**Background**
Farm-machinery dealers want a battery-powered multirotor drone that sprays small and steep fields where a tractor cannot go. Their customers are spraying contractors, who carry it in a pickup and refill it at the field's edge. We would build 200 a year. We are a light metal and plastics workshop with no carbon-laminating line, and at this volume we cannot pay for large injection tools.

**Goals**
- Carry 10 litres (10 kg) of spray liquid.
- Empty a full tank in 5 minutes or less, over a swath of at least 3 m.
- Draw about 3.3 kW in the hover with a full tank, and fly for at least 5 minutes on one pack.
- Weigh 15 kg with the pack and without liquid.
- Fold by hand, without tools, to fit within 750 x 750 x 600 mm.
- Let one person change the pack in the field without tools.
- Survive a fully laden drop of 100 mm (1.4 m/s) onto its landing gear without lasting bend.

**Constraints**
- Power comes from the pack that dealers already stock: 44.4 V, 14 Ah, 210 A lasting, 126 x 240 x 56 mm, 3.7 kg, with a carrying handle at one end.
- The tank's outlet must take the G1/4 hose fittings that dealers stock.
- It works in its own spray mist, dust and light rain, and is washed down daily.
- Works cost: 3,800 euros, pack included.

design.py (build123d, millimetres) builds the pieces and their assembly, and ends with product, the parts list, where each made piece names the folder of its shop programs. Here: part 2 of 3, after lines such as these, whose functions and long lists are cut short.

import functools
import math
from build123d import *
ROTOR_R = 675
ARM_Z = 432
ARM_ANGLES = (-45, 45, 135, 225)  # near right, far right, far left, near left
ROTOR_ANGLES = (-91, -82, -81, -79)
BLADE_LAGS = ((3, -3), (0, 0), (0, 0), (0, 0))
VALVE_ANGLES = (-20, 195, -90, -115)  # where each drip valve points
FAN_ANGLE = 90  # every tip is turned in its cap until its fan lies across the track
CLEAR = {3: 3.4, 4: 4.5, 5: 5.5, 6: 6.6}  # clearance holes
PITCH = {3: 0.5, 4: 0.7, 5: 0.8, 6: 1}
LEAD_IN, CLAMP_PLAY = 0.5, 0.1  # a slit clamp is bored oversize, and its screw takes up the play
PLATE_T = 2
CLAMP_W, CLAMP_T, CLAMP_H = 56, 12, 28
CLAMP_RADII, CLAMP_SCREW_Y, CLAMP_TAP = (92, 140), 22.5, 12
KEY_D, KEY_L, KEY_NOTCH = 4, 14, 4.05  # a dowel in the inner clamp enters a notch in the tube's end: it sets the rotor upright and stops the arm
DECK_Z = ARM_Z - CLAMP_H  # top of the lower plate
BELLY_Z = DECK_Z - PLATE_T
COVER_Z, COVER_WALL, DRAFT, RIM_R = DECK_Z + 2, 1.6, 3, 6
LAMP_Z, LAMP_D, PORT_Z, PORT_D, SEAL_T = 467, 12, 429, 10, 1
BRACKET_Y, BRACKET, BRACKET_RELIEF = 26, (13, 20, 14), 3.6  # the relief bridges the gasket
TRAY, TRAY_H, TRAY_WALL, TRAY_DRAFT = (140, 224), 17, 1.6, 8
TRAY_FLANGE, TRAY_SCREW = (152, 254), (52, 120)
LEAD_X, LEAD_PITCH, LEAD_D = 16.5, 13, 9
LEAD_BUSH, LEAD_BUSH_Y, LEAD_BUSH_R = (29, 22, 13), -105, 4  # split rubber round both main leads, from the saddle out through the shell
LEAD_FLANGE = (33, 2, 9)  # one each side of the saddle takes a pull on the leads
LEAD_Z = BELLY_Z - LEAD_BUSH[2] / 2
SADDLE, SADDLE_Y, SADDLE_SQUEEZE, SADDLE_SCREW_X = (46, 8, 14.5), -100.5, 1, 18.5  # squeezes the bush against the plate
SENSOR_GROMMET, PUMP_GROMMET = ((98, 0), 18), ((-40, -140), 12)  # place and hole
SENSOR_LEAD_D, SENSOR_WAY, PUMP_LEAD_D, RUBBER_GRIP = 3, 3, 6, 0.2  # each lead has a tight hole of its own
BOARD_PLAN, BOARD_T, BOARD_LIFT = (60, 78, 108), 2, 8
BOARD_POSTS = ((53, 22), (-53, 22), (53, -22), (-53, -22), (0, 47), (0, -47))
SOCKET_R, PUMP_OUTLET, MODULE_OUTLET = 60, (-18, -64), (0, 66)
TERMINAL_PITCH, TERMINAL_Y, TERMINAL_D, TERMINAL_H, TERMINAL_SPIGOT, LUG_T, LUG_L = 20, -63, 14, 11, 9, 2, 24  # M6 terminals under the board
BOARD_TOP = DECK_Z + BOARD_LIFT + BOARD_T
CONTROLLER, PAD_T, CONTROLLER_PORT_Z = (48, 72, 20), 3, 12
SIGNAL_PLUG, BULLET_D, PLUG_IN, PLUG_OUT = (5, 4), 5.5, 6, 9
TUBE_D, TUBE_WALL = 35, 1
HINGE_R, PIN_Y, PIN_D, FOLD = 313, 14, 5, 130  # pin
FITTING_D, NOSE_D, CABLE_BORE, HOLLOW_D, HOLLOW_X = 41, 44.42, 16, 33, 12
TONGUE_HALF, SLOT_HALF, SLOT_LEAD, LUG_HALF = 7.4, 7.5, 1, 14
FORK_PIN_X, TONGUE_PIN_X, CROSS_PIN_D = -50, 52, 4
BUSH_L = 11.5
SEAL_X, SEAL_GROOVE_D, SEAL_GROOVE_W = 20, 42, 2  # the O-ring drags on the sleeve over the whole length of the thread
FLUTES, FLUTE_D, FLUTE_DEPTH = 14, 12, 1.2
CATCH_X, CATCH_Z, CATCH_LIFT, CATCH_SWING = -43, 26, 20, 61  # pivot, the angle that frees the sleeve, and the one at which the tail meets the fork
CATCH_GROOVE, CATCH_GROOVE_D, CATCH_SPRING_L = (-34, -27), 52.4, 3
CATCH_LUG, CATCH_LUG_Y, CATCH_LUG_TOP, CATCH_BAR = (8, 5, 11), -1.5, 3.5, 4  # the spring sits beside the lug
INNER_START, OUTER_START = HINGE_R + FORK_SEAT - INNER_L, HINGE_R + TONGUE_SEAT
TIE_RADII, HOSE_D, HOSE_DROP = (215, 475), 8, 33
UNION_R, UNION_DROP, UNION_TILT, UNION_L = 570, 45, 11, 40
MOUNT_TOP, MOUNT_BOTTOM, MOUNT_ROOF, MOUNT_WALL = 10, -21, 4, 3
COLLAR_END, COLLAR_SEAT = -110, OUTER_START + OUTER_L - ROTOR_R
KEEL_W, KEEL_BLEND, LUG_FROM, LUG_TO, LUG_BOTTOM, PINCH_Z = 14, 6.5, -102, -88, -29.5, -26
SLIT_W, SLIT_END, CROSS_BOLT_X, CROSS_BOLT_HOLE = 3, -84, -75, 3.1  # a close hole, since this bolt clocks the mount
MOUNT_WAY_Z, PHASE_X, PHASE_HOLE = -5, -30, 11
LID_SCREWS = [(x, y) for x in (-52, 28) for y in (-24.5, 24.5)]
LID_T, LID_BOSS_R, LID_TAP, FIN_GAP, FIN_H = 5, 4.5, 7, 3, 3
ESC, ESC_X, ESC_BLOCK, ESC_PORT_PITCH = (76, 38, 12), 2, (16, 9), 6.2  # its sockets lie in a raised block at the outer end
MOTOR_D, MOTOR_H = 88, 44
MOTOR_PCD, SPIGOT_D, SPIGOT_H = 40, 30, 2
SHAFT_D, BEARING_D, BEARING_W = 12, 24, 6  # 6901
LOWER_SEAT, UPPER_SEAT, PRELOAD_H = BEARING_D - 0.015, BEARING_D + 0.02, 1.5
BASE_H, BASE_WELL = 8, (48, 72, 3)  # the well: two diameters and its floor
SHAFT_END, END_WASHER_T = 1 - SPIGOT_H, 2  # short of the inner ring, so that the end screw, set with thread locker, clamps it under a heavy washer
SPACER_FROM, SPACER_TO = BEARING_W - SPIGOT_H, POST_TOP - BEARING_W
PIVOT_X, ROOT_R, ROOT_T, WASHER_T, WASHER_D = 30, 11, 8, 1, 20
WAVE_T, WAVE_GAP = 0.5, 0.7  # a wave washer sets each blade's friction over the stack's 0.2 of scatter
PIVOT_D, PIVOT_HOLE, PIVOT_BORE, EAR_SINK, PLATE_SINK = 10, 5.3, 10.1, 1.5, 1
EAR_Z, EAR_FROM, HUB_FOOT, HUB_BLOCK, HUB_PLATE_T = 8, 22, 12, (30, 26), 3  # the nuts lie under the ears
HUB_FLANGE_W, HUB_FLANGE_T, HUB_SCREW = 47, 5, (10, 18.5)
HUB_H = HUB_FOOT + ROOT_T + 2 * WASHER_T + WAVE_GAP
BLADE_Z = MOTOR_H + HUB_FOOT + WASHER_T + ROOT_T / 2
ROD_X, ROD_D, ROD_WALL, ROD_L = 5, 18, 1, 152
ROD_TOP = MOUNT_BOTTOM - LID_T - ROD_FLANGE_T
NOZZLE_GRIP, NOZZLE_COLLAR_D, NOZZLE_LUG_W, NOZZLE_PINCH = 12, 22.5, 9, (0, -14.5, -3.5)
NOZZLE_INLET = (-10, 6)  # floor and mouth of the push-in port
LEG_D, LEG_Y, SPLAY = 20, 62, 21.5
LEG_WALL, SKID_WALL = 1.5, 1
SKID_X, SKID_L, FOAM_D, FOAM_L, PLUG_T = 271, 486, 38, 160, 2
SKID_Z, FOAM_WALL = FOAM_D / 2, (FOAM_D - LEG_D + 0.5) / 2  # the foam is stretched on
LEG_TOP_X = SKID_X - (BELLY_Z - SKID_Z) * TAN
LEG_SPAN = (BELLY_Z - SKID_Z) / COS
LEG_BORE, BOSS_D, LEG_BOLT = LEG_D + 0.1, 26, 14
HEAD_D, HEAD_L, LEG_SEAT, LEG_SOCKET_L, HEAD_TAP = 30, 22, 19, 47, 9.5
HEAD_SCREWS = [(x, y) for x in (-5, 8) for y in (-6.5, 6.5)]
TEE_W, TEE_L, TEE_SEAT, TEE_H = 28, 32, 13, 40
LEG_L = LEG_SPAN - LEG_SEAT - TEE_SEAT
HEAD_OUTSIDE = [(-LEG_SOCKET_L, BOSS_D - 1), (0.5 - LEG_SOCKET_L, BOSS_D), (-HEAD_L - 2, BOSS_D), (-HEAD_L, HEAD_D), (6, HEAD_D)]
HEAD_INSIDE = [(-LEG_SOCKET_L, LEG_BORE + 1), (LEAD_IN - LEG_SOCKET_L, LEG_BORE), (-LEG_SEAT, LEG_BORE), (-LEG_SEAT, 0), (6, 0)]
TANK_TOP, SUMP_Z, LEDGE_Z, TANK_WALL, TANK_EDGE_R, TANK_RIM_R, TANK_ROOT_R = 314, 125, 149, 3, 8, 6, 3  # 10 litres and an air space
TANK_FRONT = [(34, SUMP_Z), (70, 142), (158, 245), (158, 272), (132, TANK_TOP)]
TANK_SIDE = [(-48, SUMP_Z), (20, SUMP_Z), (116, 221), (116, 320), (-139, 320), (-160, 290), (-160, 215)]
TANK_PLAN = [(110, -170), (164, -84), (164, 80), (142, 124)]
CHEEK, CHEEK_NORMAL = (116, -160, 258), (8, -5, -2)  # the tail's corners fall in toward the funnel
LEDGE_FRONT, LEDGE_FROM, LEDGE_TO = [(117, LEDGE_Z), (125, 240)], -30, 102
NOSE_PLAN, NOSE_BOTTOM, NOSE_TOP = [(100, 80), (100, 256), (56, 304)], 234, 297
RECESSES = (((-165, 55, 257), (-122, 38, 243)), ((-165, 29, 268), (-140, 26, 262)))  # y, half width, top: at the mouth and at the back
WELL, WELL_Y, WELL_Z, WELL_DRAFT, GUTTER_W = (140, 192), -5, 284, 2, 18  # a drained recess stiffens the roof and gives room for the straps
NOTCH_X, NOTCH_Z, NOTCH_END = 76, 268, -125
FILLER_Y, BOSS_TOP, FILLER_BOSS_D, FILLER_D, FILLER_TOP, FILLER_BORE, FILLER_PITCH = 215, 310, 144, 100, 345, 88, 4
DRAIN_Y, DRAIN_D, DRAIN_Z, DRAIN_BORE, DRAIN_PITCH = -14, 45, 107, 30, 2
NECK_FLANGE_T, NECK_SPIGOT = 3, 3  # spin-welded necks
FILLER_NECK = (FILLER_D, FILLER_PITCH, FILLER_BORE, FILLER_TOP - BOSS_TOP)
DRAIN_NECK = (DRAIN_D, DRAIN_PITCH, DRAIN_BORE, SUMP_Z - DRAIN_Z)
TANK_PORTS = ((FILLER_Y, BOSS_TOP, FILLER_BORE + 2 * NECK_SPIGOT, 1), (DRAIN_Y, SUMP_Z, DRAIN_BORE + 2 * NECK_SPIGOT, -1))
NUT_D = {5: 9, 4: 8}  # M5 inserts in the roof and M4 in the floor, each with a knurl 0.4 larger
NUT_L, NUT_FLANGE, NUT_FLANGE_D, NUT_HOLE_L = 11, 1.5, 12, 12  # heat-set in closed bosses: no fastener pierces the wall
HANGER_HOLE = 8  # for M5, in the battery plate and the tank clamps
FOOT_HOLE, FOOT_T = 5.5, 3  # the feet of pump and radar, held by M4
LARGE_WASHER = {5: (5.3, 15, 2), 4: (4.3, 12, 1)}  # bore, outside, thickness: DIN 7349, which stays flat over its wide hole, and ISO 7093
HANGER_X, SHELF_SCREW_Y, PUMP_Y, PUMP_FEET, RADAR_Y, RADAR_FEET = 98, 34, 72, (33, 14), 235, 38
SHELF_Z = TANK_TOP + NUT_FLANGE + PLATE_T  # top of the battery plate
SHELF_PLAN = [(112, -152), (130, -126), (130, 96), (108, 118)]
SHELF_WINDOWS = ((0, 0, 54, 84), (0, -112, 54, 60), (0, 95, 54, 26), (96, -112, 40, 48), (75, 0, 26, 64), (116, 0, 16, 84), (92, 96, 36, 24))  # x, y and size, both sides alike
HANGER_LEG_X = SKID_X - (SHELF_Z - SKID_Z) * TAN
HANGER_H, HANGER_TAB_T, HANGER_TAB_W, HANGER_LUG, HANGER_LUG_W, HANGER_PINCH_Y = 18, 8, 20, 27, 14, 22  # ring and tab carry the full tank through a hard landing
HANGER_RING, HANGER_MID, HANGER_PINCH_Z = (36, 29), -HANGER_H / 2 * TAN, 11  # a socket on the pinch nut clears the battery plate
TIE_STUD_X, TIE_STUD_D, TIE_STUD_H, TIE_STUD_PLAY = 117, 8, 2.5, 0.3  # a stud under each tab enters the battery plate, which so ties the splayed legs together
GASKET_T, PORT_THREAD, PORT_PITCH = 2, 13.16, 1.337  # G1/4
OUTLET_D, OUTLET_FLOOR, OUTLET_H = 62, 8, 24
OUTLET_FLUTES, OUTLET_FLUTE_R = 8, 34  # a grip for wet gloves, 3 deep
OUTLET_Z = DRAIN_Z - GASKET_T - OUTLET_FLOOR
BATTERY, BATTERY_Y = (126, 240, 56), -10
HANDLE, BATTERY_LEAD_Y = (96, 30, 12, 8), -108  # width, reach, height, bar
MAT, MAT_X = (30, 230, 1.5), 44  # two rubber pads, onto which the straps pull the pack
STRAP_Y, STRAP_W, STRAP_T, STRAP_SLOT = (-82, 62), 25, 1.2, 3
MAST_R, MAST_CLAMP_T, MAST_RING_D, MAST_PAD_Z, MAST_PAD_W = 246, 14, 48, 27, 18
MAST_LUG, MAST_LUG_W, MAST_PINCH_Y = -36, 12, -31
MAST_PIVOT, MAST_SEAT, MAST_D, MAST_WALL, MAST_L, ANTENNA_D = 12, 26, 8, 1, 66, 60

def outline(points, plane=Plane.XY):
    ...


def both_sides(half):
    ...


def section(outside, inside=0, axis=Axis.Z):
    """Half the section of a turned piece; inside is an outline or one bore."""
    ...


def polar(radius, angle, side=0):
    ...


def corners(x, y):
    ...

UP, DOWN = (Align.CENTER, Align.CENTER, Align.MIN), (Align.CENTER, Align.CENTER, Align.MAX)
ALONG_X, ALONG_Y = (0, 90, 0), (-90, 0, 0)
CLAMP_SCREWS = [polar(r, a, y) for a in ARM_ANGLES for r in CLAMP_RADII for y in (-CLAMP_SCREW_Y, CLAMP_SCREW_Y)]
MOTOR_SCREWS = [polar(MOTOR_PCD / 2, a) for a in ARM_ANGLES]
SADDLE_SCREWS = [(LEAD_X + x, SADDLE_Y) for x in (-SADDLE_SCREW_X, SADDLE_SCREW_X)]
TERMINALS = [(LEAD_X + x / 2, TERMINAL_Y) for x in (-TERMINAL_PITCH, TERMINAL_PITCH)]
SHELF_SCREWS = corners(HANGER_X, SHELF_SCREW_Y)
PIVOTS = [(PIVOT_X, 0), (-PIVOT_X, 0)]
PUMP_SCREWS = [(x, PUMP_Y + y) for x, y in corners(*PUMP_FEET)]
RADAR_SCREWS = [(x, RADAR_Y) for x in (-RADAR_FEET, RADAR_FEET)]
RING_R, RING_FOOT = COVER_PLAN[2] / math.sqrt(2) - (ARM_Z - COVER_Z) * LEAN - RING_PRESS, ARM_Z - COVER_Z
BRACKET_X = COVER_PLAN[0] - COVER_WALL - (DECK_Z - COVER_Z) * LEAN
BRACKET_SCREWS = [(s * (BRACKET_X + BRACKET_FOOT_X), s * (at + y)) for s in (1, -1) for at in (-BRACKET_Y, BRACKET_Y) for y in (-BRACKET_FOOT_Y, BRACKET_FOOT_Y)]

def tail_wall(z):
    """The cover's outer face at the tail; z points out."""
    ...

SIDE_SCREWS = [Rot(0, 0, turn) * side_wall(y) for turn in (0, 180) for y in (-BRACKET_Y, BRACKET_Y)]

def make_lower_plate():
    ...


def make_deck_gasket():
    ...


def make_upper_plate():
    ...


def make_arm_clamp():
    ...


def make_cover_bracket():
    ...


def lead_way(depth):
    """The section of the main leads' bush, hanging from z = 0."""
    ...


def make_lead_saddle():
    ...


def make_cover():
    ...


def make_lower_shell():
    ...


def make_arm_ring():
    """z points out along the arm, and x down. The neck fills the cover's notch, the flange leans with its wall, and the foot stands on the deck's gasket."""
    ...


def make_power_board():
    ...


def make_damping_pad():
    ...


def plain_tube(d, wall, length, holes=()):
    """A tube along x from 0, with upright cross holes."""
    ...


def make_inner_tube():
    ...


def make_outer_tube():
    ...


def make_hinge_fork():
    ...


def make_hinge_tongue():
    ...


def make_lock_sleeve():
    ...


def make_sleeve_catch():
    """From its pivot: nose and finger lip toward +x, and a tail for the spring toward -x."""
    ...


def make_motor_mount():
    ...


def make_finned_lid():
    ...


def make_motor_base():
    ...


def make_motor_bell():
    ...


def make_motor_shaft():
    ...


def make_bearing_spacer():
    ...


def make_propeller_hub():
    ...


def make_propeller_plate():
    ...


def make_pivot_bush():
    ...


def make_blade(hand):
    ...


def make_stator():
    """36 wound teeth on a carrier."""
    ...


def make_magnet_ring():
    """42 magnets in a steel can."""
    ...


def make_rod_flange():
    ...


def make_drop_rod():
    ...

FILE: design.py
def make_nozzle_body():
    """Slit collar on top, with the hose's inlet in it and its lug toward -y; diaphragm drip valve toward +x."""
    floor, mouth = NOZZLE_INLET
    with BuildPart() as body:
        revolve(section([(-60, 19), (-45, 19), (-45, 17), (-15, 17), (-15, NOZZLE_COLLAR_D), (2, NOZZLE_COLLAR_D)]))
        with Locations(NOZZLE_PINCH):
            Box(NOZZLE_LUG_W, 9, 9)
        with Locations((0, 0, -NOZZLE_GRIP)):
            Cylinder((ROD_D + CLAMP_PLAY) / 2, 20, align=UP, mode=Mode.SUBTRACT)
            Box(1.5, 20, 20, align=(Align.CENTER, Align.MAX, Align.MIN), mode=Mode.SUBTRACT)
            Cylinder(6, NOZZLE_GRIP + mouth, align=UP)
        with Locations(Location(NOZZLE_PINCH, ALONG_X)):
            Hole(CLEAR[3] / 2)
        with Locations((0, 0, -28)):
            add(revolve(section([(-10, 16), (-8, 21), (17, 21), (17, 29), (29, 29), (31, 25), (31, 16), (37, 15)], 0, Axis.X), Axis.X, mode=Mode.PRIVATE))
        Hole(2)
        with Locations((0, 0, mouth)):
            Hole(3.1, mouth - floor)
    return body.part


def make_nozzle_cap():
    with BuildPart() as cap:
        revolve(section([(-71, 24), (-66, 29), (-47, 30), (-45, 28)]))
        with Locations((0, 0, -59)):
            Box(6, 38, 20)
        with Locations((0, 0, -45)):
            Hole(19 / 2, 17)
        Hole(11 / 2, 80)
    return cap.part


def make_nozzle_tip():
    with BuildPart() as tip:
        revolve(section([(-74, 8), (-72, 11), (-62, 11), (-62, 15), (-60, 15)], [(-74, 1), (-70, 1), (-68, 4), (-60, 4)]))
        with Locations((0, 0, -74)):
            Box(0.8, 12, 3, mode=Mode.SUBTRACT)
    return tip.part


# ================================================================ landing gear
HEAD_FACE = Rot(0, SPLAY, 0)  # the face under the hub, seen from the leg


def make_leg_socket():
    with BuildPart() as socket:
        revolve(section(HEAD_OUTSIDE, HEAD_INSIDE))
        split(bisect_by=Plane(HEAD_FACE), keep=Keep.BOTTOM)
        with Locations(*[HEAD_FACE * Pos(x, y) for x, y in HEAD_SCREWS]):
            Hole(2, HEAD_TAP)
            Hole((4 - PITCH[4]) / 2, HEAD_TAP + 2.5)
        with Locations(Location((0, 0, -LEG_SEAT - LEG_BOLT), ALONG_Y)):
            Hole(CLEAR[4] / 2)
    return socket.part


LEG_HOLES = [(x, CLEAR[4]) for x in (LEG_BOLT, LEG_L - LEG_BOLT)]
SKID_HOLES = [(SKID_L / 2 + y, CLEAR[4]) for y in (-LEG_Y, LEG_Y)]
LEG_OUTSIDE = [(0, LEG_D - 2 * LEAD_IN), (LEAD_IN, LEG_D), (LEG_L - LEAD_IN, LEG_D), (LEG_L, LEG_D - 2 * LEAD_IN)]


def make_leg():
    with BuildPart() as leg:
        revolve(section(LEG_OUTSIDE, LEG_D - 2 * LEG_WALL, Axis.X), Axis.X)
        for x, size in LEG_HOLES:
            with Locations((x, 0)):
                Hole(size / 2)
    return leg.part


def make_skid():
    return plain_tube(LEG_D, SKID_WALL, SKID_L, SKID_HOLES)


def make_skid_sleeve():
    return plain_tube(FOAM_D, FOAM_WALL, FOAM_L)


def tee_profile():
    with BuildSketch(Plane.XZ) as sketch:
        Circle(TEE_W / 2)
        Rectangle(TEE_W, TEE_W / 2, align=(Align.CENTER, Align.MIN))
    return sketch.sketch


def make_skid_tee():
    with BuildPart() as tee:
        extrude(tee_profile(), TEE_L / 2, both=True)
        Cylinder(BOSS_D / 2, TEE_H, align=UP)
        revolve(section([(TEE_SEAT, LEG_BORE), (TEE_H - LEAD_IN, LEG_BORE), (TEE_H, LEG_BORE + 1)]), mode=Mode.SUBTRACT)
        with Locations(Rot(*ALONG_Y)):
            Hole(LEG_BORE / 2)
        with Locations(Rot(*ALONG_X), Location((0, 0, TEE_SEAT + LEG_BOLT), ALONG_Y)):
            Hole(CLEAR[4] / 2)
    return tee.part


def hanger_profile(tab):
    """The ring round the leg with its pinch lug, and with or without the tab that carries the tank."""
    with BuildSketch() as sketch:
        with Locations((HANGER_MID, 0)):
            SlotOverall(*HANGER_RING)
            Rectangle(HANGER_LUG_W, HANGER_LUG, align=(Align.CENTER, Align.MIN))
        if tab:
            SlotCenterPoint(((HANGER_X - HANGER_LEG_X) / 2, 0), (HANGER_X - HANGER_LEG_X, 0), HANGER_TAB_W)
        roots = [v for v in sketch.vertices() if 0 < v.Y < HANGER_RING[1] / 2 and abs(abs(v.X - HANGER_MID) - HANGER_LUG_W / 2) < 0.01]
        fillet(roots, 3.2)
        if tab:
            fillet([v for v in sketch.vertices() if v.X > -HANGER_RING[0] and abs(abs(v.Y) - HANGER_TAB_W / 2) < 0.01], 3.2)
    return sketch.sketch


def make_tank_clamp():
    with BuildPart() as clamp:
        extrude(hanger_profile(True), HANGER_TAB_T)
        extrude(hanger_profile(False), HANGER_H)
        with Locations(Rot(0, -SPLAY, 0)):
            Hole((LEG_D + CLAMP_PLAY) / 2)
        with Locations((HANGER_MID, HANGER_LUG / 2)):
            Box(SLIT_W, HANGER_LUG, HANGER_H, align=UP, mode=Mode.SUBTRACT)
        with Locations(Location((HANGER_MID, HANGER_PINCH_Y, HANGER_PINCH_Z), ALONG_X)):
            Hole(CLEAR[4] / 2)
        with Locations((HANGER_X - HANGER_LEG_X, 0)):
            Hole(HANGER_HOLE / 2)
        with Locations((TIE_STUD_X - HANGER_LEG_X, 0)):
            Cylinder(TIE_STUD_D / 2, TIE_STUD_H, align=DOWN)
        chamfer(clamp.faces().sort_by(Axis.Z)[0].edges(), LEAD_IN)
    return clamp.part


# ================================================================ tank
def tail_recess(ends):
    with BuildPart() as recess:
        loft([outline(both_sides([(x, SUMP_Z - 10), (x, top)]), Plane.XZ.offset(-y)) for y, x, top in ends], ruled=True)
    return recess.part


@functools.cache
def tank_lumps():
    """The tank's sharp-edged masses, and the hollows pressed into it."""
    with BuildPart() as belly:
        extrude(outline(both_sides(TANK_FRONT), Plane.XZ), 300, both=True)
        extrude(outline(TANK_SIDE, Plane.YZ), 300, both=True, mode=Mode.INTERSECT)
        extrude(outline(both_sides(TANK_PLAN)), 400, dir=(0, 0, 1), mode=Mode.INTERSECT)
        for side in (1, -1):
            split(bisect_by=Plane((side * CHEEK[0], *CHEEK[1:]), z_dir=(side * CHEEK_NORMAL[0], *CHEEK_NORMAL[1:])), keep=Keep.BOTTOM)
    with BuildPart() as ledge:
        extrude(outline(both_sides(LEDGE_FRONT), Plane.XZ.offset(-LEDGE_FROM)), LEDGE_TO - LEDGE_FROM, dir=(0, 1, 0))
    with BuildPart() as nose:
        extrude(outline(both_sides(NOSE_PLAN), Plane.XY.offset(NOSE_BOTTOM)), NOSE_TOP - NOSE_BOTTOM, dir=(0, 0, 1))
    with BuildPart() as notches:
        for x in (-NOTCH_X, NOTCH_X):
            extrude(outline([(x - 7, NOTCH_Z), (x + 7, NOTCH_Z), (x + 14, 330), (x - 14, 330)], Plane.XZ.offset(-NOTCH_END)), 55, dir=(0, -1, 0))
    return [belly.part, ledge.part, nose.part], [*map(tail_recess, RECESSES), *notches.part.solids()]


def softened(lump, grow, radius):
    """The lump with every face moved out by grow, and every edge rounded."""
    with BuildPart() as soft:
        add(lump)
        if grow:
            offset(amount=grow, kind=Kind.INTERSECTION)
        fillet(soft.edges(), radius + grow)
    return soft.part


def roof_recess(wall):
    with BuildPart() as well:
        with BuildSketch(Plane.XY.offset(WELL_Z - wall)) as plan:
            with Locations((0, WELL_Y)):
                Rectangle(*WELL)
                Rectangle(190, GUTTER_W, align=(Align.MIN, Align.CENTER))
            fillet([v for v in plan.vertices() if v.X < WELL[0]], 10)
            if wall:
                offset(amount=wall, kind=Kind.INTERSECTION)
        extrude(amount=45, taper=-WELL_DRAFT)
        fillet(well.faces().sort_by(Axis.Z)[0].edges(), 4 + wall)
    return well.part


def filler_boss(wall):
    """Runs back to the belly, so that the air there gets out as the tank fills."""
    with BuildPart() as boss:
        with BuildSketch(Plane.XY.offset(BOSS_TOP - wall)):
            SlotCenterPoint((0, FILLER_Y - 70), (0, FILLER_Y), FILLER_BOSS_D - 2 * wall)
        extrude(amount=-30)
        fillet(boss.faces().sort_by(Axis.Z)[-1].edges(), TANK_RIM_R - wall)
    return boss.part


def creases(part):
    """The edges where two faces meet at an angle."""
    sides = {}
    for face in part.faces():
        for edge in face.edges():
            sides.setdefault(edge, []).append(face.normal_at(edge @ 0.5))
    return [edge for edge, normals in sides.items() if normals[0].get_angle(normals[-1]) > 10]


@functools.cache
def tank_body(wall):
    """The tank as a solid; with a wall, the room in it."""
    masses, hollows = tank_lumps()
    masses, hollows = [softened(m, -wall, TANK_EDGE_R) for m in masses], [softened(h, wall, 4) for h in hollows]
    with BuildPart() as body:
        add([*masses, filler_boss(wall)])
        fillet(creases(body.part), TANK_ROOT_R + wall)
        add([*hollows, roof_recess(wall)], mode=Mode.SUBTRACT)
        fillet(creases(body.part), TANK_RIM_R - wall)
    return body.part


ROOF_NUTS = [Pos(x, y, TANK_TOP) for x, y in corners(HANGER_X, LEG_Y) + SHELF_SCREWS]
FLOOR_NUTS = [Location((x, y, z), (180, 0, 0)) for places, z in ((PUMP_SCREWS, LEDGE_Z), (RADAR_SCREWS, NOSE_BOTTOM)) for x, y in places]
TANK_NUTS = {5: ROOF_NUTS, 4: FLOOR_NUTS}


def insert_boss(size):
    """The wall as it closes over the core pin for an insert."""
    with BuildPart() as boss:
        Cylinder(NUT_D[size] / 2 + TANK_WALL, NUT_HOLE_L + TANK_WALL, align=DOWN)
        fillet(boss.edges().sort_by(Axis.Z)[0], TANK_WALL + 0.5)
    return boss.part


def make_tank():
    outside, room, bosses = tank_body(0), tank_body(TANK_WALL), {size: insert_boss(size) for size in TANK_NUTS}
    with BuildPart() as tank:
        add(outside)
        add(room, mode=Mode.SUBTRACT)
        for y, z, d, _ in TANK_PORTS:
            with Locations((0, y, z)):
                Hole(d / 2, 5)
        for size, places in TANK_NUTS.items():
            with Locations(*places):
                add(bosses[size])
                Hole(NUT_D[size] / 2, NUT_HOLE_L)
    return tank.part


def neck_outside(d, pitch, bore, height):
    """A threaded neck on its welding flange; z = 0 is the tank's skin."""
    spigot, root, relief = bore + 2 * NECK_SPIGOT - 0.1, d - 1.3 * pitch, NECK_FLANGE_T + 1.5 * pitch
    return [(-TANK_WALL, spigot - 1), (LEAD_IN - TANK_WALL, spigot), (0, spigot), (0, d + 12), (NECK_FLANGE_T, d + 12), (NECK_FLANGE_T, root), (relief, root), (relief, d),
            (height - 0.65 * pitch, d), (height, root)]


def make_filler_neck():
    with BuildPart() as neck:
        revolve(section(neck_outside(*FILLER_NECK), FILLER_BORE))
    return neck.part


def make_drain_neck():
    with BuildPart() as neck:
        revolve(section(neck_outside(*DRAIN_NECK), DRAIN_BORE))
    return neck.part


def make_battery_plate():
    with BuildPart() as plate:
        with BuildSketch() as sketch:
            add(outline(both_sides(SHELF_PLAN)))
            fillet(sketch.vertices(), 8)
            with Locations(*[(side * (BATTERY[0] + STRAP_SLOT) / 2, y) for side in (1, -1) for y in STRAP_Y]):
                SlotOverall(STRAP_W + 6, STRAP_SLOT, rotation=90, mode=Mode.SUBTRACT)
            for x, y, wide, long in SHELF_WINDOWS:
                with Locations(*{(x, y), (-x, y)}):
                    RectangleRounded(wide, long, 6, mode=Mode.SUBTRACT)
        extrude(amount=PLATE_T)
        with Locations(*corners(HANGER_X, LEG_Y), *SHELF_SCREWS):
            Hole(HANGER_HOLE / 2)
        with Locations(*corners(TIE_STUD_X, LEG_Y)):
            Hole((TIE_STUD_D + TIE_STUD_PLAY) / 2)
    return plate.part


def make_battery_pad():
    with BuildPart() as pad:
        with BuildSketch():
            RectangleRounded(*MAT[:2], 4)
        extrude(amount=MAT[2])
    return pad.part


OUTLET_OUTSIDE = [(0, OUTLET_D - 6), (3, OUTLET_D), (OUTLET_H - 1, OUTLET_D), (OUTLET_H, OUTLET_D - 2)]
OUTLET_RELIEF = (OUTLET_FLOOR, OUTLET_FLOOR + 4, DRAIN_D + 1)
OUTLET_INSIDE = [(0, PORT_THREAD), (OUTLET_FLOOR, PORT_THREAD), (OUTLET_FLOOR, OUTLET_RELIEF[2]), OUTLET_RELIEF[1:], (OUTLET_RELIEF[1], DRAIN_D),
                 (OUTLET_H - LEAD_IN, DRAIN_D), (OUTLET_H, DRAIN_D + 1)]


def make_outlet_cap():
    with BuildPart() as cap:
        revolve(section(OUTLET_OUTSIDE, OUTLET_INSIDE))
        with PolarLocations(OUTLET_FLUTE_R, OUTLET_FLUTES):
            Hole(FLUTE_D / 2)
    return cap.part


# ================================================================ bought units
def turned(outside, inside=0, axis=Axis.Z):
    with BuildPart() as part:
        revolve(section(outside, inside, axis), axis)
    return part.part


def make_module(size, edge=3):
    with BuildPart() as module:
        with BuildSketch():
            RectangleRounded(*size[:2], edge)
        extrude(amount=size[2])
        chamfer(module.faces().sort_by(Axis.Z)[-1].edges(), 1)
    return module.part


def controller_port(side, across):
    """A socket in one of the flight controller's four sides; z points out."""
    return Rot(0, 0, side) * Location((CONTROLLER[side % 180 // 90] / 2, across, CONTROLLER_PORT_Z), ALONG_X)


CONTROLLER_PORTS = {name: controller_port(side, across) for name, side, across in (
    ("near right", 0, -26), ("far right", 0, 26), ("far left", 180, -26), ("near left", 180, 26), ("radar", 0, -9), ("meter", 0, -3), ("radio", 0, 3), ("antenna", 0, 9),
    ("power", 90, 9), ("receiver", 90, -9), ("pump", 270, -18), ("modem", 270, -8), ("lamp", 270, 2), ("service", 270, 12))}
ESC_PORTS = [Location((ESC[0] / 2 - ESC_BLOCK[0], (n - 2.5) * ESC_PORT_PITCH, ESC[2] + ESC_BLOCK[1] / 2), (0, -90, 0)) for n in range(6)]  # pulse, minus, three phases, plus
ESC_MINUS, ESC_PLUS = 1, 5


def make_signal_plug():
    """z = 0 is the socket's mouth."""
    with BuildPart() as plug:
        extrude(Pos(0, 0, -PLUG_IN) * keyed(*SIGNAL_PLUG), PLUG_IN + PLUG_OUT)
    return plug.part


def signal_socket():
    with BuildPart() as socket:
        extrude(keyed(*[size - 0.04 for size in SIGNAL_PLUG]), -PLUG_IN)
    return socket.part


def make_flight_controller():
    socket = signal_socket()
    with BuildPart() as controller:
        add(make_module(CONTROLLER))
        with Locations(*CONTROLLER_PORTS.values()):
            add(socket, mode=Mode.SUBTRACT)
    return controller.part


def make_speed_controller():
    socket = signal_socket()
    with BuildPart() as controller:
        add(make_module(ESC))
        with BuildSketch():
            with Locations(((ESC[0] - ESC_BLOCK[0]) / 2, 0)):
                RectangleRounded(ESC_BLOCK[0], ESC[1], 0.5)
        extrude(amount=ESC[2] + ESC_BLOCK[1])
        with Locations(ESC_PORTS[0]):
            add(socket, mode=Mode.SUBTRACT)
        with Locations(*ESC_PORTS[1:]):
            Hole(3.96 / 2, PLUG_IN)  # 4 mm bullet sockets
    return controller.part


def make_battery():
    wide, reach, high, bar = HANDLE
    with BuildPart() as pack:
        add(make_module(BATTERY, 8))
        with BuildSketch(Plane.XY.offset(BATTERY[2] / 2)):
            with Locations((0, -BATTERY[1] / 2)):
                RectangleRounded(wide, 2 * reach, bar + 4)
                RectangleRounded(wide - 2 * bar, 2 * (reach - bar), 4, mode=Mode.SUBTRACT)
        extrude(amount=high / 2, both=True)
    return pack.part


def make_lug():
    """A sleeved ring lug that hangs from z = 0, its barrel toward -y."""
    drop = DECK_Z + BOARD_LIFT - TERMINAL_H - LEAD_Z
    with BuildPart() as lug:
        with BuildSketch():
            SlotCenterPoint((0, -3), (0, 0), TERMINAL_D - 1)
        extrude(amount=-LUG_T)
        with BuildSketch(Plane.XZ.offset(TERMINAL_D / 2)):
            with Locations((0, -drop)):
                Circle(LEAD_D / 2 + 0.8)
        extrude(amount=LUG_L - TERMINAL_D / 2)
        Hole(CLEAR[6] / 2)
    return lug.part


def make_lead_bush():
    with BuildPart() as bush:
        extrude(lead_way(LEAD_BUSH[2]), LEAD_BUSH[1] / 2, both=True)
        with Locations(*[(0, SADDLE_Y - LEAD_BUSH_Y + side * (SADDLE[1] + LEAD_FLANGE[1]) / 2) for side in (1, -1)]):
            Box(*LEAD_FLANGE, align=DOWN)
        with Locations(*[Location((x / 2, 0, -LEAD_BUSH[2] / 2), ALONG_Y) for x in (-LEAD_PITCH, LEAD_PITCH)]):
            Hole((LEAD_D - RUBBER_GRIP) / 2)
    return bush.part


def make_grommet(hole, lead_d, ways):
    with BuildPart() as grommet:
        revolve(section([(-2, hole + 4), (0, hole + 4), (0, hole), (PLATE_T, hole), (PLATE_T, hole + 4), (PLATE_T + 2, hole + 4)]))
        with Locations(*ways):
            Hole((lead_d - RUBBER_GRIP) / 2)
    return grommet.part


def make_filler_cap():
    """From the neck's top."""
    with BuildPart() as cap:
        revolve(section([(-31, 125), (-26, 125), (-26, 110), (3, 108), (6, 102)], [(-31, FILLER_D), (GASKET_T, FILLER_D), (GASKET_T, 2), (6, 2)]))
        with BuildSketch(Plane.XY.offset(-26)):
            with PolarLocations(55.5, 12):
                RectangleRounded(8, 10, 3)
        extrude(amount=29)
    return cap.part


def make_elbow():
    """G1/4 stud up from z = 0, hose toward -x."""
    with BuildPart() as elbow:
        revolve(section([(-30, 13), (-28, 17), (0, 17), (0, PORT_THREAD), (7, PORT_THREAD)]))
        with BuildSketch():
            RegularPolygon(19 / 2, 6, major_radius=False)
        extrude(amount=-6)
        with Locations((0, 0, -22)):
            add(revolve(section([(-30, 16), (-28, 16), (-28, 13), (-26, 13), (-26, 16), (0, 16)], 0, Axis.X), Axis.X, mode=Mode.PRIVATE))
            Cylinder(3.5, 30, align=UP, mode=Mode.SUBTRACT)
            Cylinder(4.1, 30, rotation=ALONG_X, align=DOWN, mode=Mode.SUBTRACT)
    return elbow.part


PUSH_IN = [(0, 11), (5, 11), (7, 15), (17, 15), (17, 11), (18.5, 11), (18.5, 14), (UNION_L / 2, 14)]  # one port of a hose fitting


def make_fitting(ports):
    with BuildPart() as fitting:
        with Locations(*[Rot(0, 0, a) for a in ports]):
            add(revolve(section(PUSH_IN, 0, Axis.X), Axis.X, mode=Mode.PRIVATE))
            Cylinder(4.1, UNION_L / 2, rotation=ALONG_X, align=UP, mode=Mode.SUBTRACT)
    return fitting.part


PUMP_AXIS_Z, PUMP_PORT, STUD_L = -27, (28, -2, -41), 24
PUMP_PORTS = [Location((side * PUMP_PORT[0], *PUMP_PORT[1:]), (0, 90 * side, 0)) for side in (-1, 1)]  # suction, delivery


def make_pump_fitting():
    """G1/4 stud down from z = 0, and a push-in port for the 8 mm hose."""
    with BuildPart() as fitting:
        revolve(section([(-7, PORT_THREAD), (0, PORT_THREAD), (0, 15), (STUD_L - 3, 15), (STUD_L - 3, 11), (STUD_L - 1.5, 11), (STUD_L - 1.5, 14), (STUD_L, 14)], 6))
        with BuildSketch():
            RegularPolygon(17 / 2, 6, major_radius=False)
            Circle(3, mode=Mode.SUBTRACT)
        extrude(amount=6)
        with Locations((0, 0, STUD_L)):
            Hole(4.1, 16)
    return fitting.part


def make_pump_case():
    """Hangs from z = 0: diaphragm head toward -y, motor toward +y."""
    with BuildPart() as case:
        with BuildSketch():
            RectangleRounded(82, 44, 5)
            with Locations(*corners(*PUMP_FEET)):
                Circle(FOOT_HOLE / 2, mode=Mode.SUBTRACT)
        extrude(amount=-FOOT_T)
        with BuildSketch():
            RectangleRounded(52, 44, 6)
        extrude(amount=-52)
        with Locations((0, 22, PUMP_AXIS_Z)):
            Cylinder(23, 79, rotation=ALONG_Y, align=UP)
        with Locations((0, *PUMP_PORT[1:])):
            Cylinder(9.5, 2 * PUMP_PORT[0], rotation=ALONG_X)
        with Locations(*PUMP_PORTS):
            CounterBoreHole(3, PORT_THREAD / 2, 9)  # G1/4
        with Locations(Location((0, 0, PUMP_AXIS_Z), ALONG_Y)):
            add(revolve(section([(-10, 21), (4, 21), (4, 6.05), (34, 6.05), (34, 27), (86, 27), (86, 6.05), (102, 6.05)]), mode=Mode.PRIVATE), mode=Mode.SUBTRACT)
    return case.part


def make_pump_rotor():
    with BuildPart() as rotor:
        revolve(section([(-8, 6), (34.1, 6), (34.1, 26), (85.9, 26), (85.9, 6), (100, 6)]))
        with Locations((1.5, 0, -7)):
            Cylinder(8, 8, align=UP)  # eccentric
    return rotor.part


def make_leg_unit(size, at, bore=0):
    """A sealed unit on a clip for a leg, which runs along z."""
    with BuildPart() as unit:
        with BuildSketch():
            with Locations(at):
                RectangleRounded(*size[:2], min(size[:2]) / 2.5)
        extrude(amount=size[2] / 2, both=True)
        Cylinder(LEG_D / 2 + 3, 16)
        if bore:
            with Locations(at):
                Cylinder(7, size[2] + 20)
                Hole(bore / 2)
        Hole(LEG_D / 2)
    return unit.part


def make_radar():
    with BuildPart() as radar:
        with BuildSketch():
            SlotOverall(2 * RADAR_FEET + 14, 14)
            with Locations((RADAR_FEET, 0), (-RADAR_FEET, 0)):
                Circle(FOOT_HOLE / 2, mode=Mode.SUBTRACT)
        extrude(amount=-FOOT_T)
        with BuildSketch():
            RectangleRounded(60, 60, 8)
        extrude(amount=-18)
        fillet(radar.faces().sort_by(Axis.Z)[0].edges(), 3)
    return radar.part


def make_strap():
    """Closed round the pack and, through two slots, round the plate; z = 0 is the plate's underside."""
    high = PLATE_T + MAT[2] + BATTERY[2]
    with BuildPart() as strap:
        with BuildSketch(Plane.XZ):
            with Locations((0, high / 2)):
                RectangleRounded(BATTERY[0] + 2 * STRAP_T, high + 2 * STRAP_T, STRAP_T)
                Rectangle(BATTERY[0], high, mode=Mode.SUBTRACT)
        extrude(amount=STRAP_W / 2, both=True)
    return strap.part

def make_hose_tie():
    with BuildPart() as tie:
        with BuildSketch(Plane.YZ):
            Circle(TUBE_D / 2 + 1.2)
            with Locations((0, -23)):
                Rectangle(5, 12)
            with Locations((0, -HOSE_DROP)):
                Circle(HOSE_D / 2 + 1.5)
                Circle(HOSE_D / 2 + 0.3, mode=Mode.SUBTRACT)
            Circle(TUBE_D / 2, mode=Mode.SUBTRACT)
        extrude(amount=2.4, both=True)
    return tie.part


def make_socket(size):
    """A keyed two-pole socket that stands on the board."""
    wide, deep = size
    with BuildPart() as socket:
        extrude(keyed(wide, deep), 8)
        extrude(keyed(wide - 2, deep - 2), 15)
    return socket.part


def make_plug(size):
    """Its plug, with a hood that turns the leads toward +x."""
    wide, deep = size
    with BuildPart() as plug:
        extrude(Pos(0, 0, 8) * keyed(wide, deep), 20)
        extrude(keyed(wide - 2.04, deep - 2.04), 15, mode=Mode.SUBTRACT)
    return plug.part


def keyed(wide, deep):
    with BuildSketch() as sketch:
        Rectangle(deep, wide)
        chamfer(sketch.vertices().group_by(Axis.Y)[-1], deep / 4)
    return sketch.sketch


POLE_Y, SHROUD_L, HOOD_L = 8, 30, 12  # the main plug: its two 10 mm contacts, the aircraft's half and the pack's


def make_main_plug(male):
    """QS10 halves along z, meeting at z = 0. The aircraft's has the pins, in a shroud; the pack's has the sockets, and turns its leads toward +x."""
    with BuildPart() as plug:
        extrude(keyed(36, 18), -SHROUD_L if male else HOOD_L)
        extrude(keyed(32 if male else 32.04, 14 if male else 14.04), -14, mode=Mode.SUBTRACT if male else Mode.ADD)
        with Locations((0, POLE_Y, -14), (0, -POLE_Y, -14)):
            Cylinder(5, 12, align=UP, mode=Mode.ADD if male else Mode.SUBTRACT)
    return plug.part


def make_mast_foot():
    with BuildPart() as foot:
        revolve(section([(-5.5, 4), (0, 4), (0, 14), (2, 17), (MAST_PIVOT + 5, 17)]))
        with Locations((0, -5, MAST_PIVOT - 5)):
            Box(6, 20, 20, align=UP, mode=Mode.SUBTRACT)
        with Locations((0, 0, MAST_PIVOT)):
            Cylinder(2, 8, rotation=ALONG_X)
    return foot.part


def make_mast_knuckle():
    with BuildPart() as knuckle:
        with BuildSketch(Plane.YZ):
            with Locations((0, MAST_PIVOT)):
                Circle(5)
                Rectangle(10, 12, align=(Align.CENTER, Align.MIN))
                Circle(2.02, mode=Mode.SUBTRACT)
        extrude(amount=2.98, both=True)
        revolve(section([(MAST_PIVOT + 11, 11), (MAST_SEAT + 12, 11)], [(MAST_PIVOT + 11, 0), (MAST_SEAT, 0), (MAST_SEAT, MAST_D + 0.1), (MAST_SEAT + 12, MAST_D + 0.1)]))
    return knuckle.part


def make_antenna():
    """From the mast's top."""
    with BuildPart() as antenna:
        with BuildSketch(Plane.XZ):
            with BuildLine():
                Polyline((0, 16), (0, 0), (MAST_D / 2 + 0.05, 0), (MAST_D / 2 + 0.05, -10), (5.5, -10), (6, -3), (16, 0), (24, 1))
                Spline((24, 1), (ANTENNA_D / 2, 7), (23, 13.5), (0, 16), tangents=((1, 0.3), (-1, 0)))
            make_face()
        revolve()
    return antenna.part


# ================================================================ standard parts
CAP_HEAD = {3: (5.5, 3, 2.5), 4: (7, 4, 3), 5: (8.5, 5, 4)}  # ISO 4762: head, height, key
BUTTON_HEAD = {3: (5.7, 1.65, 2), 4: (7.6, 2.2, 2.5), 5: (9.5, 2.75, 3), 6: (10.5, 3.3, 4)}  # ISO 7380
LOCK_NUT = {3: (5.5, 2.4, 4), 4: (7, 3.2, 5), 5: (8, 4.7, 6.2)}  # ISO 10511, and ISO 7040 for M5: flats, hexagon, height


@functools.cache
def make_screw(d, length, button=False):
    head, high, key = (BUTTON_HEAD if button else CAP_HEAD)[d]
    crown = [(0.15 * high, head), (0.6 * high, 0.8 * head), (high, 1.2 * key)] if button else [(0.9 * high, head), (high, 0.9 * head)]
    with BuildPart() as screw:
        revolve(section([(-length, 0.78 * d), (0.12 * d - length, d), (0, d), (0, head), *crown]))
        with BuildSketch(Plane.XY.offset(high)):
            RegularPolygon(key / 2, 6, major_radius=False)
        extrude(amount=-0.6 * high, mode=Mode.SUBTRACT)
    return screw.part


def make_nut(d, flats, hexagon, high=0):
    with BuildPart() as nut:
        with BuildSketch():
            RegularPolygon(flats / 2, 6, major_radius=False)
        extrude(amount=hexagon)
        if high:
            Cylinder(0.46 * flats, high, align=UP)
        Hole(d / 2)
    return nut.part


def make_washer(bore, d, thick):
    return turned([(0, d), (thick, d)], bore)


def make_insert(size):
    """Blind and flanged; z = 0 is the tank's skin."""
    floor = NUT_FLANGE - NUT_L
    return turned([(-NUT_L, NUT_D[size]), (0, NUT_D[size]), (0, NUT_FLANGE_D), (NUT_FLANGE, NUT_FLANGE_D)], [(-NUT_L, 0), (floor, 0), (floor, size), (NUT_FLANGE, size)])


def make_bush(hole, length):
    return turned([(-1, hole + 2), (0, hole + 2), (0, hole + 0.08), (length, hole + 0.08)], hole - 1.4)


def make_dowel(d, length):
    return turned([(0, 0.8 * d), (d / 10, d), (length - d / 10, d), (length, 0.8 * d)])


def make_o_ring(bore, cord):
    with BuildPart() as ring:
        Torus((bore + cord) / 2, cord / 2)
    return ring.part


# ================================================================ places
ARM_NAMES = ("near right", "far right", "far left", "near left")
ARMS = [Location((0, 0, ARM_Z), (0, 0, a)) for a in ARM_ANGLES]
HINGES = [arm * Pos(HINGE_R, 0) for arm in ARMS]
CATCHES = [hinge * Pos(CATCH_X, 0, CATCH_Z) for hinge in HINGES]
MOUNTS = [arm * Pos(ROTOR_R, 0) for arm in ARMS]
BUSHES = [place for hinge, mount in zip(HINGES, MOUNTS)
          for place in (hinge * Pos(-HOLLOW_X, 0), hinge * Location((HOLLOW_X, 0, 0), (0, 0, 180)), mount * Pos(COLLAR_SEAT, 0, MOUNT_WAY_Z))]
MOTORS = [mount * Pos(0, 0, MOUNT_TOP) for mount in MOUNTS]
ROTORS = [motor * Rot(0, 0, r - a) for motor, r, a in zip(MOTORS, ROTOR_ANGLES, ARM_ANGLES)]
BLADES = [[rotor * Rot(0, 0, turn) * Location((PIVOT_X, 0, BLADE_Z), (0, 0, lag)) for turn, lag in zip((0, 180), lags)] for rotor, lags in zip(ROTORS, BLADE_LAGS)]
RODS = [mount * Pos(ROD_X, 0, ROD_TOP) for mount in MOUNTS]
NOZZLES = [rod * Location((0, 0, NOZZLE_GRIP - ROD_L), (0, 0, v - a)) for rod, v, a in zip(RODS, VALVE_ANGLES, ARM_ANGLES)]
TIPS = [nozzle * Rot(0, 0, FAN_ANGLE - v) for nozzle, v in zip(NOZZLES, VALVE_ANGLES)]
ESCS = [mount * Pos(ESC_X, 0, MOUNT_BOTTOM) for mount in MOUNTS]
UNIONS = [arm * Location((UNION_R, 0, -UNION_DROP), (0, UNION_TILT, 0)) for arm in ARMS]
SIDES = [Rot(0, 0, 0), Rot(0, 0, 180)]
LEGS = [side * Location((LEG_TOP_X, y, BELLY_Z), (0, -SPLAY, 0)) for side in SIDES for y in (-LEG_Y, LEG_Y)]
TEES = [leg * Pos(0, 0, -LEG_SPAN) for leg in LEGS]
SKIDS = [side * Location((SKID_X, 0, SKID_Z), (0, -SPLAY, 0)) for side in SIDES]
HANGERS = [side * Pos(HANGER_LEG_X, y, SHELF_Z) for side in SIDES for y in (-LEG_Y, LEG_Y)]
BRACKETS = [side * Pos(BRACKET_X, y, DECK_Z) for side in SIDES for y in (-BRACKET_Y, BRACKET_Y)]
ARM_SOCKETS = [Rot(0, 0, a) * Pos(SOCKET_R, 0, BOARD_TOP) for a in ARM_ANGLES]
OUTLETS = [Location((*PUMP_OUTLET, BOARD_TOP), (0, 0, -90)), Location((*MODULE_OUTLET, BOARD_TOP), (0, 0, 90))]
STACK = Pos(0, 0, BOARD_TOP + PAD_T)
LUG_TURN = 7.5  # the lugs point at their holes in the bush
LUGS = [Location((x, y, DECK_Z + BOARD_LIFT - TERMINAL_H), (0, 0, turn)) for (x, y), turn in zip(TERMINALS, (LUG_TURN, -LUG_TURN))]
FLIP = Rot(180, 0, 0)
MAST = Pos(*polar(MAST_R, ARM_ANGLES[1]), ARM_Z + MAST_PAD_Z)
PUMP = Pos(0, PUMP_Y, LEDGE_Z - NUT_FLANGE)
TAB_SEATS, SHELF_SEATS = [h * Pos(HANGER_X - HANGER_LEG_X, 0, HANGER_TAB_T) for h in HANGERS], [Pos(x, y, SHELF_Z) for x, y in SHELF_SCREWS]
FOOT_SEATS = [nut * Pos(0, 0, NUT_FLANGE + FOOT_T) for nut in FLOOR_NUTS]  # the pump's, then the radar's
ELBOW = Pos(0, DRAIN_Y, OUTLET_Z)
METER, METER_SIZE, METER_AT = LEGS[1] * Pos(0, 0, -172), (26, 26, 44), (14, -21)
RADIO, RADIO_SIZE, RADIO_AT = LEGS[1] * Pos(0, 0, -58), (12, 24, 30), (20, 0)
MAIN_PLUG = Location((-178, -176, 288), (0, -125, 0)) * Rot(0, 0, 90)
MANIFOLD = [Location((88, 28, 374), (0, 0, -90)), Location((79, 140, 372), (0, -18, 0)) * FLIP, Pos(-88, 134, 384) * FLIP]  # clear of the pack's way out by the tail
MODULES = {"Power module": ((-14, 130), (40, 48, 14)), "Receiver": ((26, 130), (28, 44, 12)), "Modem": ((0, -126), (56, 40, 14))}
XT60, XT30 = (15.5, 8), (10, 5.2)


def bolted(place, grip):
    """Where the head and the nut of a bolt sit, on either side of a grip along the place's z."""
    return place * Pos(0, 0, grip / 2), place * FLIP * Pos(0, 0, grip / 2)


LEG_BOLTS = [bolted(p * Rot(*ALONG_Y), BOSS_D) for leg, tee in zip(LEGS, TEES) for p in (leg * Pos(0, 0, -LEG_SEAT - LEG_BOLT), tee * Pos(0, 0, TEE_SEAT + LEG_BOLT))]
SKID_BOLTS = [bolted(tee * Rot(*ALONG_X), TEE_W) for tee in TEES]
HANGER_BOLTS = [bolted(h * Location((HANGER_MID, HANGER_PINCH_Y, HANGER_PINCH_Z), ALONG_X), HANGER_LUG_W) for h in HANGERS]
PINCH_BOLTS = [bolted(m * Location(((LUG_FROM + LUG_TO) / 2, 0, PINCH_Z), ALONG_Y), KEEL_W) for m in MOUNTS]
CROSS_BOLTS = [bolted(m * Pos(CROSS_BOLT_X, 0, (FITTING_D / 2 + MOUNT_BOTTOM) / 2), FITTING_D / 2 - MOUNT_BOTTOM) for m in MOUNTS]
MAST_BOLT = bolted(ARMS[1] * Pos(MAST_R, MAST_PINCH_Y), MAST_LUG_W)
NOZZLE_BOLTS = [bolted(n * Location(NOZZLE_PINCH, ALONG_X), NOZZLE_LUG_W) for n in NOZZLES]


def point(place, x=0, y=0, z=0):
    return [round(v, 3) for v in (place * Pos(x, y, z)).position]


def way(place, x=0, y=0, z=0):
    return [round(v, 5) for v in (place * Pos(x, y, z)).position - place.position]


if __name__ == "__main__":
    clamp, bracket, ring = make_arm_clamp(), make_cover_bracket(), make_arm_ring()
    inner, outer, fork, tongue, sleeve = make_inner_tube(), make_outer_tube(), make_hinge_fork(), make_hinge_tongue(), make_lock_sleeve()
    mount, lid, base, bell, shaft, spacer = make_motor_mount(), make_finned_lid(), make_motor_base(), make_motor_bell(), make_motor_shaft(), make_bearing_spacer()
    stator, magnets, esc = make_stator(), make_magnet_ring(), make_speed_controller()
    hub, hub_plate, pivot, blade_cw, blade_ccw = make_propeller_hub(), make_propeller_plate(), make_pivot_bush(), make_blade(-1), make_blade(1)
    flange, rod, nozzle, nozzle_cap, nozzle_tip = make_rod_flange(), make_drop_rod(), make_nozzle_body(), make_nozzle_cap(), make_nozzle_tip()
    leg_socket, leg, tee, skid, foam, hanger = make_leg_socket(), make_leg(), make_skid_tee(), make_skid(), make_skid_sleeve(), make_tank_clamp()
    skid_plug = turned([(-12, LEG_D - 3), (-10, LEG_D - 1.4), (0, LEG_D - 1.4), (0, LEG_D - 1), (PLUG_T, LEG_D - 2)])
    inner_ring, outer_ring = make_washer(SHAFT_D, 15.8, BEARING_W), make_washer(16.4, BEARING_D, BEARING_W)
    nut3, nut4, nut5 = (make_nut(d, *sizes) for d, sizes in LOCK_NUT.items())
    nylon, end_washer = make_washer(PIVOT_D + 0.2, WASHER_D, WASHER_T), make_washer(5.3, 15, END_WASHER_T)
    hinge_pin, cross_pin, o_ring = make_dowel(PIN_D, 2 * LUG_HALF), make_dowel(CROSS_PIN_D, 40), make_o_ring(SEAL_GROOVE_D, 1.5)
    wave, preload = make_washer(10.5, WASHER_D, WAVE_T), make_washer(18, BEARING_D - 0.4, PRELOAD_H)
    key, signal_plug, bullet = make_dowel(KEY_D, KEY_L), make_signal_plug(), turned([(-PLUG_IN, 4), (0, 4), (0, BULLET_D), (PLUG_OUT, BULLET_D)])
    terminal = turned([(-TERMINAL_H, TERMINAL_D), (0, TERMINAL_D), (0, TERMINAL_SPIGOT), (BOARD_T + 0.5, TERMINAL_SPIGOT)], [(-TERMINAL_H, 6), (1, 6), (1, 0), (BOARD_T + 0.5, 0)])
    lug, battery_pad, pump_fitting = make_lug(), make_battery_pad(), make_pump_fitting()
    catch, catch_spring = make_sleeve_catch(), make_washer(KEY_D + 0.3, 6, CATCH_SPRING_L)
    post, clinch = make_nut(3, 5.5, BOARD_LIFT), turned([(-0.9, 4.2), (0, 4.2), (0, 6.3), (1.5, 6.3)], 3)
    roof_insert, floor_insert, tank_washer, foot_washer = make_insert(5), make_insert(4), make_washer(*LARGE_WASHER[5]), make_washer(*LARGE_WASHER[4])
    on_tank_washer, on_foot_washer = Pos(0, 0, LARGE_WASHER[5][2]), Pos(0, 0, LARGE_WASHER[4][2])
    phase_bush, cable_bush = make_bush(PHASE_HOLE, MOUNT_ROOF + BASE_WELL[2]), make_bush(CABLE_BORE, BUSH_L)
    strainer = turned([(-GASKET_T, DRAIN_D - 1), (0, DRAIN_D - 1), (0, DRAIN_BORE), (3, DRAIN_BORE), (26, 20)], [(-GASKET_T, 26), (0, 26), (25, 18), (25, 10), (26, 10)])
    lamp = turned([(-14, LAMP_D), (0, LAMP_D), (0, 16), (1.5, 16), (3, 12), (4, 6)])
    port = turned([(-14, PORT_D), (0, PORT_D), (0, 13), (2.5, 13)], [(-14, 0), (-4, 0), (-4, 6.5), (2.5, 6.5)])
    socket60, plug60, socket30, plug30 = make_socket(XT60), make_plug(XT60), make_socket(XT30), make_plug(XT30)
    union, hose_tee, tie, strap = make_fitting((0, 180)), make_fitting((0, 90, 180)), make_hose_tie(), make_strap()
    bearings = [r * Pos(0, 0, z) for r in MOTORS for z in (-SPIGOT_H, SPACER_TO)]
    skid_ends = [s * Rot(0, 0, turn) for s in SKIDS for turn in (90, -90)]
    tray_screws = corners(*TRAY_SCREW)

    assembly = Compound(children=[
        Pos(0, 0, BELLY_Z) * make_lower_plate(),  # Lower plate-1
        Pos(0, 0, ARM_Z + CLAMP_H) * make_upper_plate(),  # Upper plate-1
        Pos(0, 0, DECK_Z) * make_deck_gasket(),  # Deck gasket-1
        *[a * Pos(r, 0) * clamp for a in ARMS for r in CLAMP_RADII],  # Arm clamp
        *[a * Pos(CLAMP_RADII[0], 0, -CLAMP_H) * key for a in ARMS],  # Arm key
        *[Pos(x, y, BELLY_Z) * FLIP * make_screw(4, 10, True) for x, y in CLAMP_SCREWS],  # Clamp foot screw
        *[Pos(x, y, ARM_Z + CLAMP_H + PLATE_T) * make_screw(4, 40) for x, y in CLAMP_SCREWS],  # Clamp screw
        *[b * bracket for b in BRACKETS],  # Cover bracket
        *[Pos(x, y, BELLY_Z) * FLIP * make_screw(3, 8, True) for x, y in BRACKET_SCREWS],  # Bracket screw
        Pos() * make_cover(),  # Cover-1
        *[s * make_washer(3.1, 7, SEAL_T) for s in SIDE_SCREWS],  # Cover washer
        *[s * Pos(0, 0, SEAL_T) * make_screw(3, 8, True) for s in SIDE_SCREWS],  # Cover screw
        tail_wall(LAMP_Z) * make_washer(LAMP_D, 16, SEAL_T),  # Lamp seal-1
        tail_wall(LAMP_Z) * Pos(0, 0, SEAL_T) * lamp,  # Status lamp-1
        tail_wall(LAMP_Z) * FLIP * Pos(0, 0, COVER_WALL) * make_nut(LAMP_D, 15, 2.5),  # Lamp nut-1
        tail_wall(PORT_Z) * make_washer(PORT_D, 13, SEAL_T),  # Socket seal-1
        tail_wall(PORT_Z) * Pos(0, 0, SEAL_T) * port,  # Service socket-1
        tail_wall(PORT_Z) * FLIP * Pos(0, 0, COVER_WALL) * make_nut(PORT_D, 13, 2.5),  # Socket nut-1
        Pos(0, 0, BELLY_Z) * make_lower_shell(),  # Lower shell-1
        *[Pos(x, y, DECK_Z) * clinch for x, y in tray_screws],  # Clinch nut
        *[Pos(x, y, BELLY_Z - TRAY_WALL) * FLIP * make_screw(3, 8, True) for x, y in tray_screws],  # Shell screw
        Pos(*SENSOR_GROMMET[0], BELLY_Z) * make_grommet(SENSOR_GROMMET[1], SENSOR_LEAD_D, corners(SENSOR_WAY, SENSOR_WAY)),  # Grommet-1
        Pos(*PUMP_GROMMET[0], BELLY_Z) * make_grommet(PUMP_GROMMET[1], PUMP_LEAD_D, [(0, 0)]),  # Pump grommet-1
        Pos(LEAD_X, LEAD_BUSH_Y, BELLY_Z) * make_lead_bush(),  # Lead bush-1
        Pos(LEAD_X, SADDLE_Y, BELLY_Z) * make_lead_saddle(),  # Lead saddle-1
        *[Pos(x, y, DECK_Z) * make_screw(3, 8, True) for x, y in SADDLE_SCREWS],  # Saddle screw
        *[Pos(x, y, DECK_Z) * post for x, y in BOARD_POSTS],  # Board post
        *[Pos(x, y, BELLY_Z) * FLIP * make_screw(3, 5, True) for x, y in BOARD_POSTS],  # Post screw
        Pos(0, 0, DECK_Z + BOARD_LIFT) * make_power_board(),  # Power board-1
        *[Pos(x, y, BOARD_TOP) * make_screw(3, 6, True) for x, y in BOARD_POSTS],  # Board screw
        *[Pos(x, y, DECK_Z + BOARD_LIFT) * terminal for x, y in TERMINALS],  # Main terminal
        *[place * lug for place in LUGS],  # Ring lug
        *[place * Pos(0, 0, -LUG_T) * FLIP * make_screw(6, 12, True) for place in LUGS],  # Terminal screw
        *[s * socket60 for s in ARM_SOCKETS],  # Arm socket
        *[s * plug60 for s in ARM_SOCKETS],  # Arm plug
        *[s * socket30 for s in OUTLETS],  # Outlet socket
        *[s * plug30 for s in OUTLETS],  # Outlet plug
        Pos(0, 0, BOARD_TOP) * make_damping_pad(),  # Damping pad-1
        STACK * make_flight_controller(),  # Flight controller-1
        *[STACK * port * signal_plug for port in CONTROLLER_PORTS.values()],  # Signal plug
        Pos(*MODULES["Power module"][0], DECK_Z) * make_module(MODULES["Power module"][1]),  # Power module-1
        Pos(*MODULES["Receiver"][0], DECK_Z) * make_module(MODULES["Receiver"][1]),  # Receiver-1
        Pos(*MODULES["Modem"][0], DECK_Z) * make_module(MODULES["Modem"][1]),  # Modem-1
        *[a * Pos(INNER_START, 0) * inner for a in ARMS],  # Inner tube
        *[a * Location((RING_R, 0, 0), ALONG_X) * ring for a in ARMS],  # Arm ring
        *[h * fork for h in HINGES],  # Hinge fork
        *[h * Pos(FORK_PIN_X, 0, -20) * cross_pin for h in HINGES],  # Fork pin
        *[h * Pos(0, PIN_Y, -LUG_HALF) * hinge_pin for h in HINGES],  # Hinge pin
        *[h * tongue for h in HINGES],  # Hinge tongue
        *[h * Pos(TONGUE_PIN_X, 0, -20) * cross_pin for h in HINGES],  # Tongue pin
        *[h * Location((SEAL_X, 0, 0), ALONG_X) * o_ring for h in HINGES],  # Sleeve O-ring
        *[h * sleeve for h in HINGES],  # Lock sleeve
        *[c * catch for c in CATCHES],  # Sleeve catch
        *[c * Pos(0, CATCH_LUG_Y + CATCH_LUG[1] / 2) * Rot(*ALONG_Y) * catch_spring for c in CATCHES],  # Catch spring
        *[c * Pos(0, -KEY_L / 2) * Rot(*ALONG_Y) * key for c in CATCHES],  # Catch pin
        *[a * Pos(OUTER_START, 0) * outer for a in ARMS],  # Outer tube
        *[a * Pos(TIE_RADII[0], 0) * tie for a in ARMS],  # Inner hose tie
        *[a * Pos(TIE_RADII[1], 0) * tie for a in ARMS],  # Outer hose tie
        *[u * union for u in UNIONS],  # Hose union
        *[m * mount for m in MOUNTS],  # Motor mount
        *[head * make_screw(3, 20) for head, _ in PINCH_BOLTS],  # Pinch screw
        *[nut * nut3 for _, nut in PINCH_BOLTS],  # Pinch nut
        *[head * make_screw(3, 50) for head, _ in CROSS_BOLTS],  # Mount bolt
        *[nut * nut3 for _, nut in CROSS_BOLTS],  # Mount nut
        *[m * Pos(0, 0, MOUNT_BOTTOM) * lid for m in MOUNTS],  # Finned lid
        *[m * Pos(x, y, MOUNT_BOTTOM - LID_T) * FLIP * make_screw(3, 10, True) for m in MOUNTS for x, y in LID_SCREWS],  # Lid screw
        *[e * esc for e in ESCS],  # Speed controller
        *[e * ESC_PORTS[0] * signal_plug for e in ESCS],  # Pulse plug
        *[e * port * bullet for e in ESCS for port in ESC_PORTS[1:]],  # Bullet plug
        *[m * base for m in MOTORS],  # Motor base
        *[m * Pos(x, y, -MOUNT_ROOF) * FLIP * make_screw(4, 10) for m in MOTORS for x, y in MOTOR_SCREWS],  # Motor screw
        *[m * Pos(PHASE_X, 0, -MOUNT_ROOF) * phase_bush for m in MOTORS],  # Phase bush
        *[place * Rot(*ALONG_X) * cable_bush for place in BUSHES],  # Cable bush
        *[m * stator for m in MOTORS],  # Stator
        *[b * outer_ring for b in bearings],  # Bearing outer ring
        *[b * inner_ring for b in bearings],  # Bearing inner ring
        *[m * Pos(0, 0, SPACER_TO - PRELOAD_H) * preload for m in MOTORS],  # Preload washer
        *[r * spacer for r in ROTORS],  # Bearing spacer
        *[r * shaft for r in ROTORS],  # Motor shaft
        *[r * Pos(0, 0, -SPIGOT_H) * FLIP * end_washer for r in ROTORS],  # Shaft washer
        *[r * Pos(0, 0, -SPIGOT_H - END_WASHER_T) * FLIP * make_screw(5, 10, True) for r in ROTORS],  # Shaft screw
        *[r * bell for r in ROTORS],  # Motor bell
        *[r * magnets for r in ROTORS],  # Magnet ring
        *[r * Pos(0, 0, MOTOR_H) * hub for r in ROTORS],  # Propeller hub
        *[r * Pos(0, 0, MOTOR_H + HUB_H) * hub_plate for r in ROTORS],  # Propeller plate
        *[r * Pos(x, y, MOTOR_H + HUB_FLANGE_T) * make_screw(4, 12, True) for r in ROTORS for x, y in corners(*HUB_SCREW)],  # Hub screw
        *[r * Pos(x, y, MOTOR_H + HUB_FOOT - EAR_SINK) * pivot for r in ROTORS for x, y in PIVOTS],  # Pivot bush
        *[r * Pos(x, y, MOTOR_H + HUB_H + HUB_PLATE_T) * make_screw(5, 25) for r in ROTORS for x, y in PIVOTS],  # Blade bolt
        *[r * Pos(x, y, MOTOR_H + EAR_Z) * FLIP * nut5 for r in ROTORS for x, y in PIVOTS],  # Blade nut
        *[b * Pos(0, 0, ROOT_T / 2 + WASHER_T) * wave for pair in BLADES for b in pair],  # Wave washer
        *[b * Pos(0, 0, z) * nylon for pair in BLADES for b in pair for z in (-ROOT_T / 2 - WASHER_T, ROOT_T / 2)],  # Blade washer
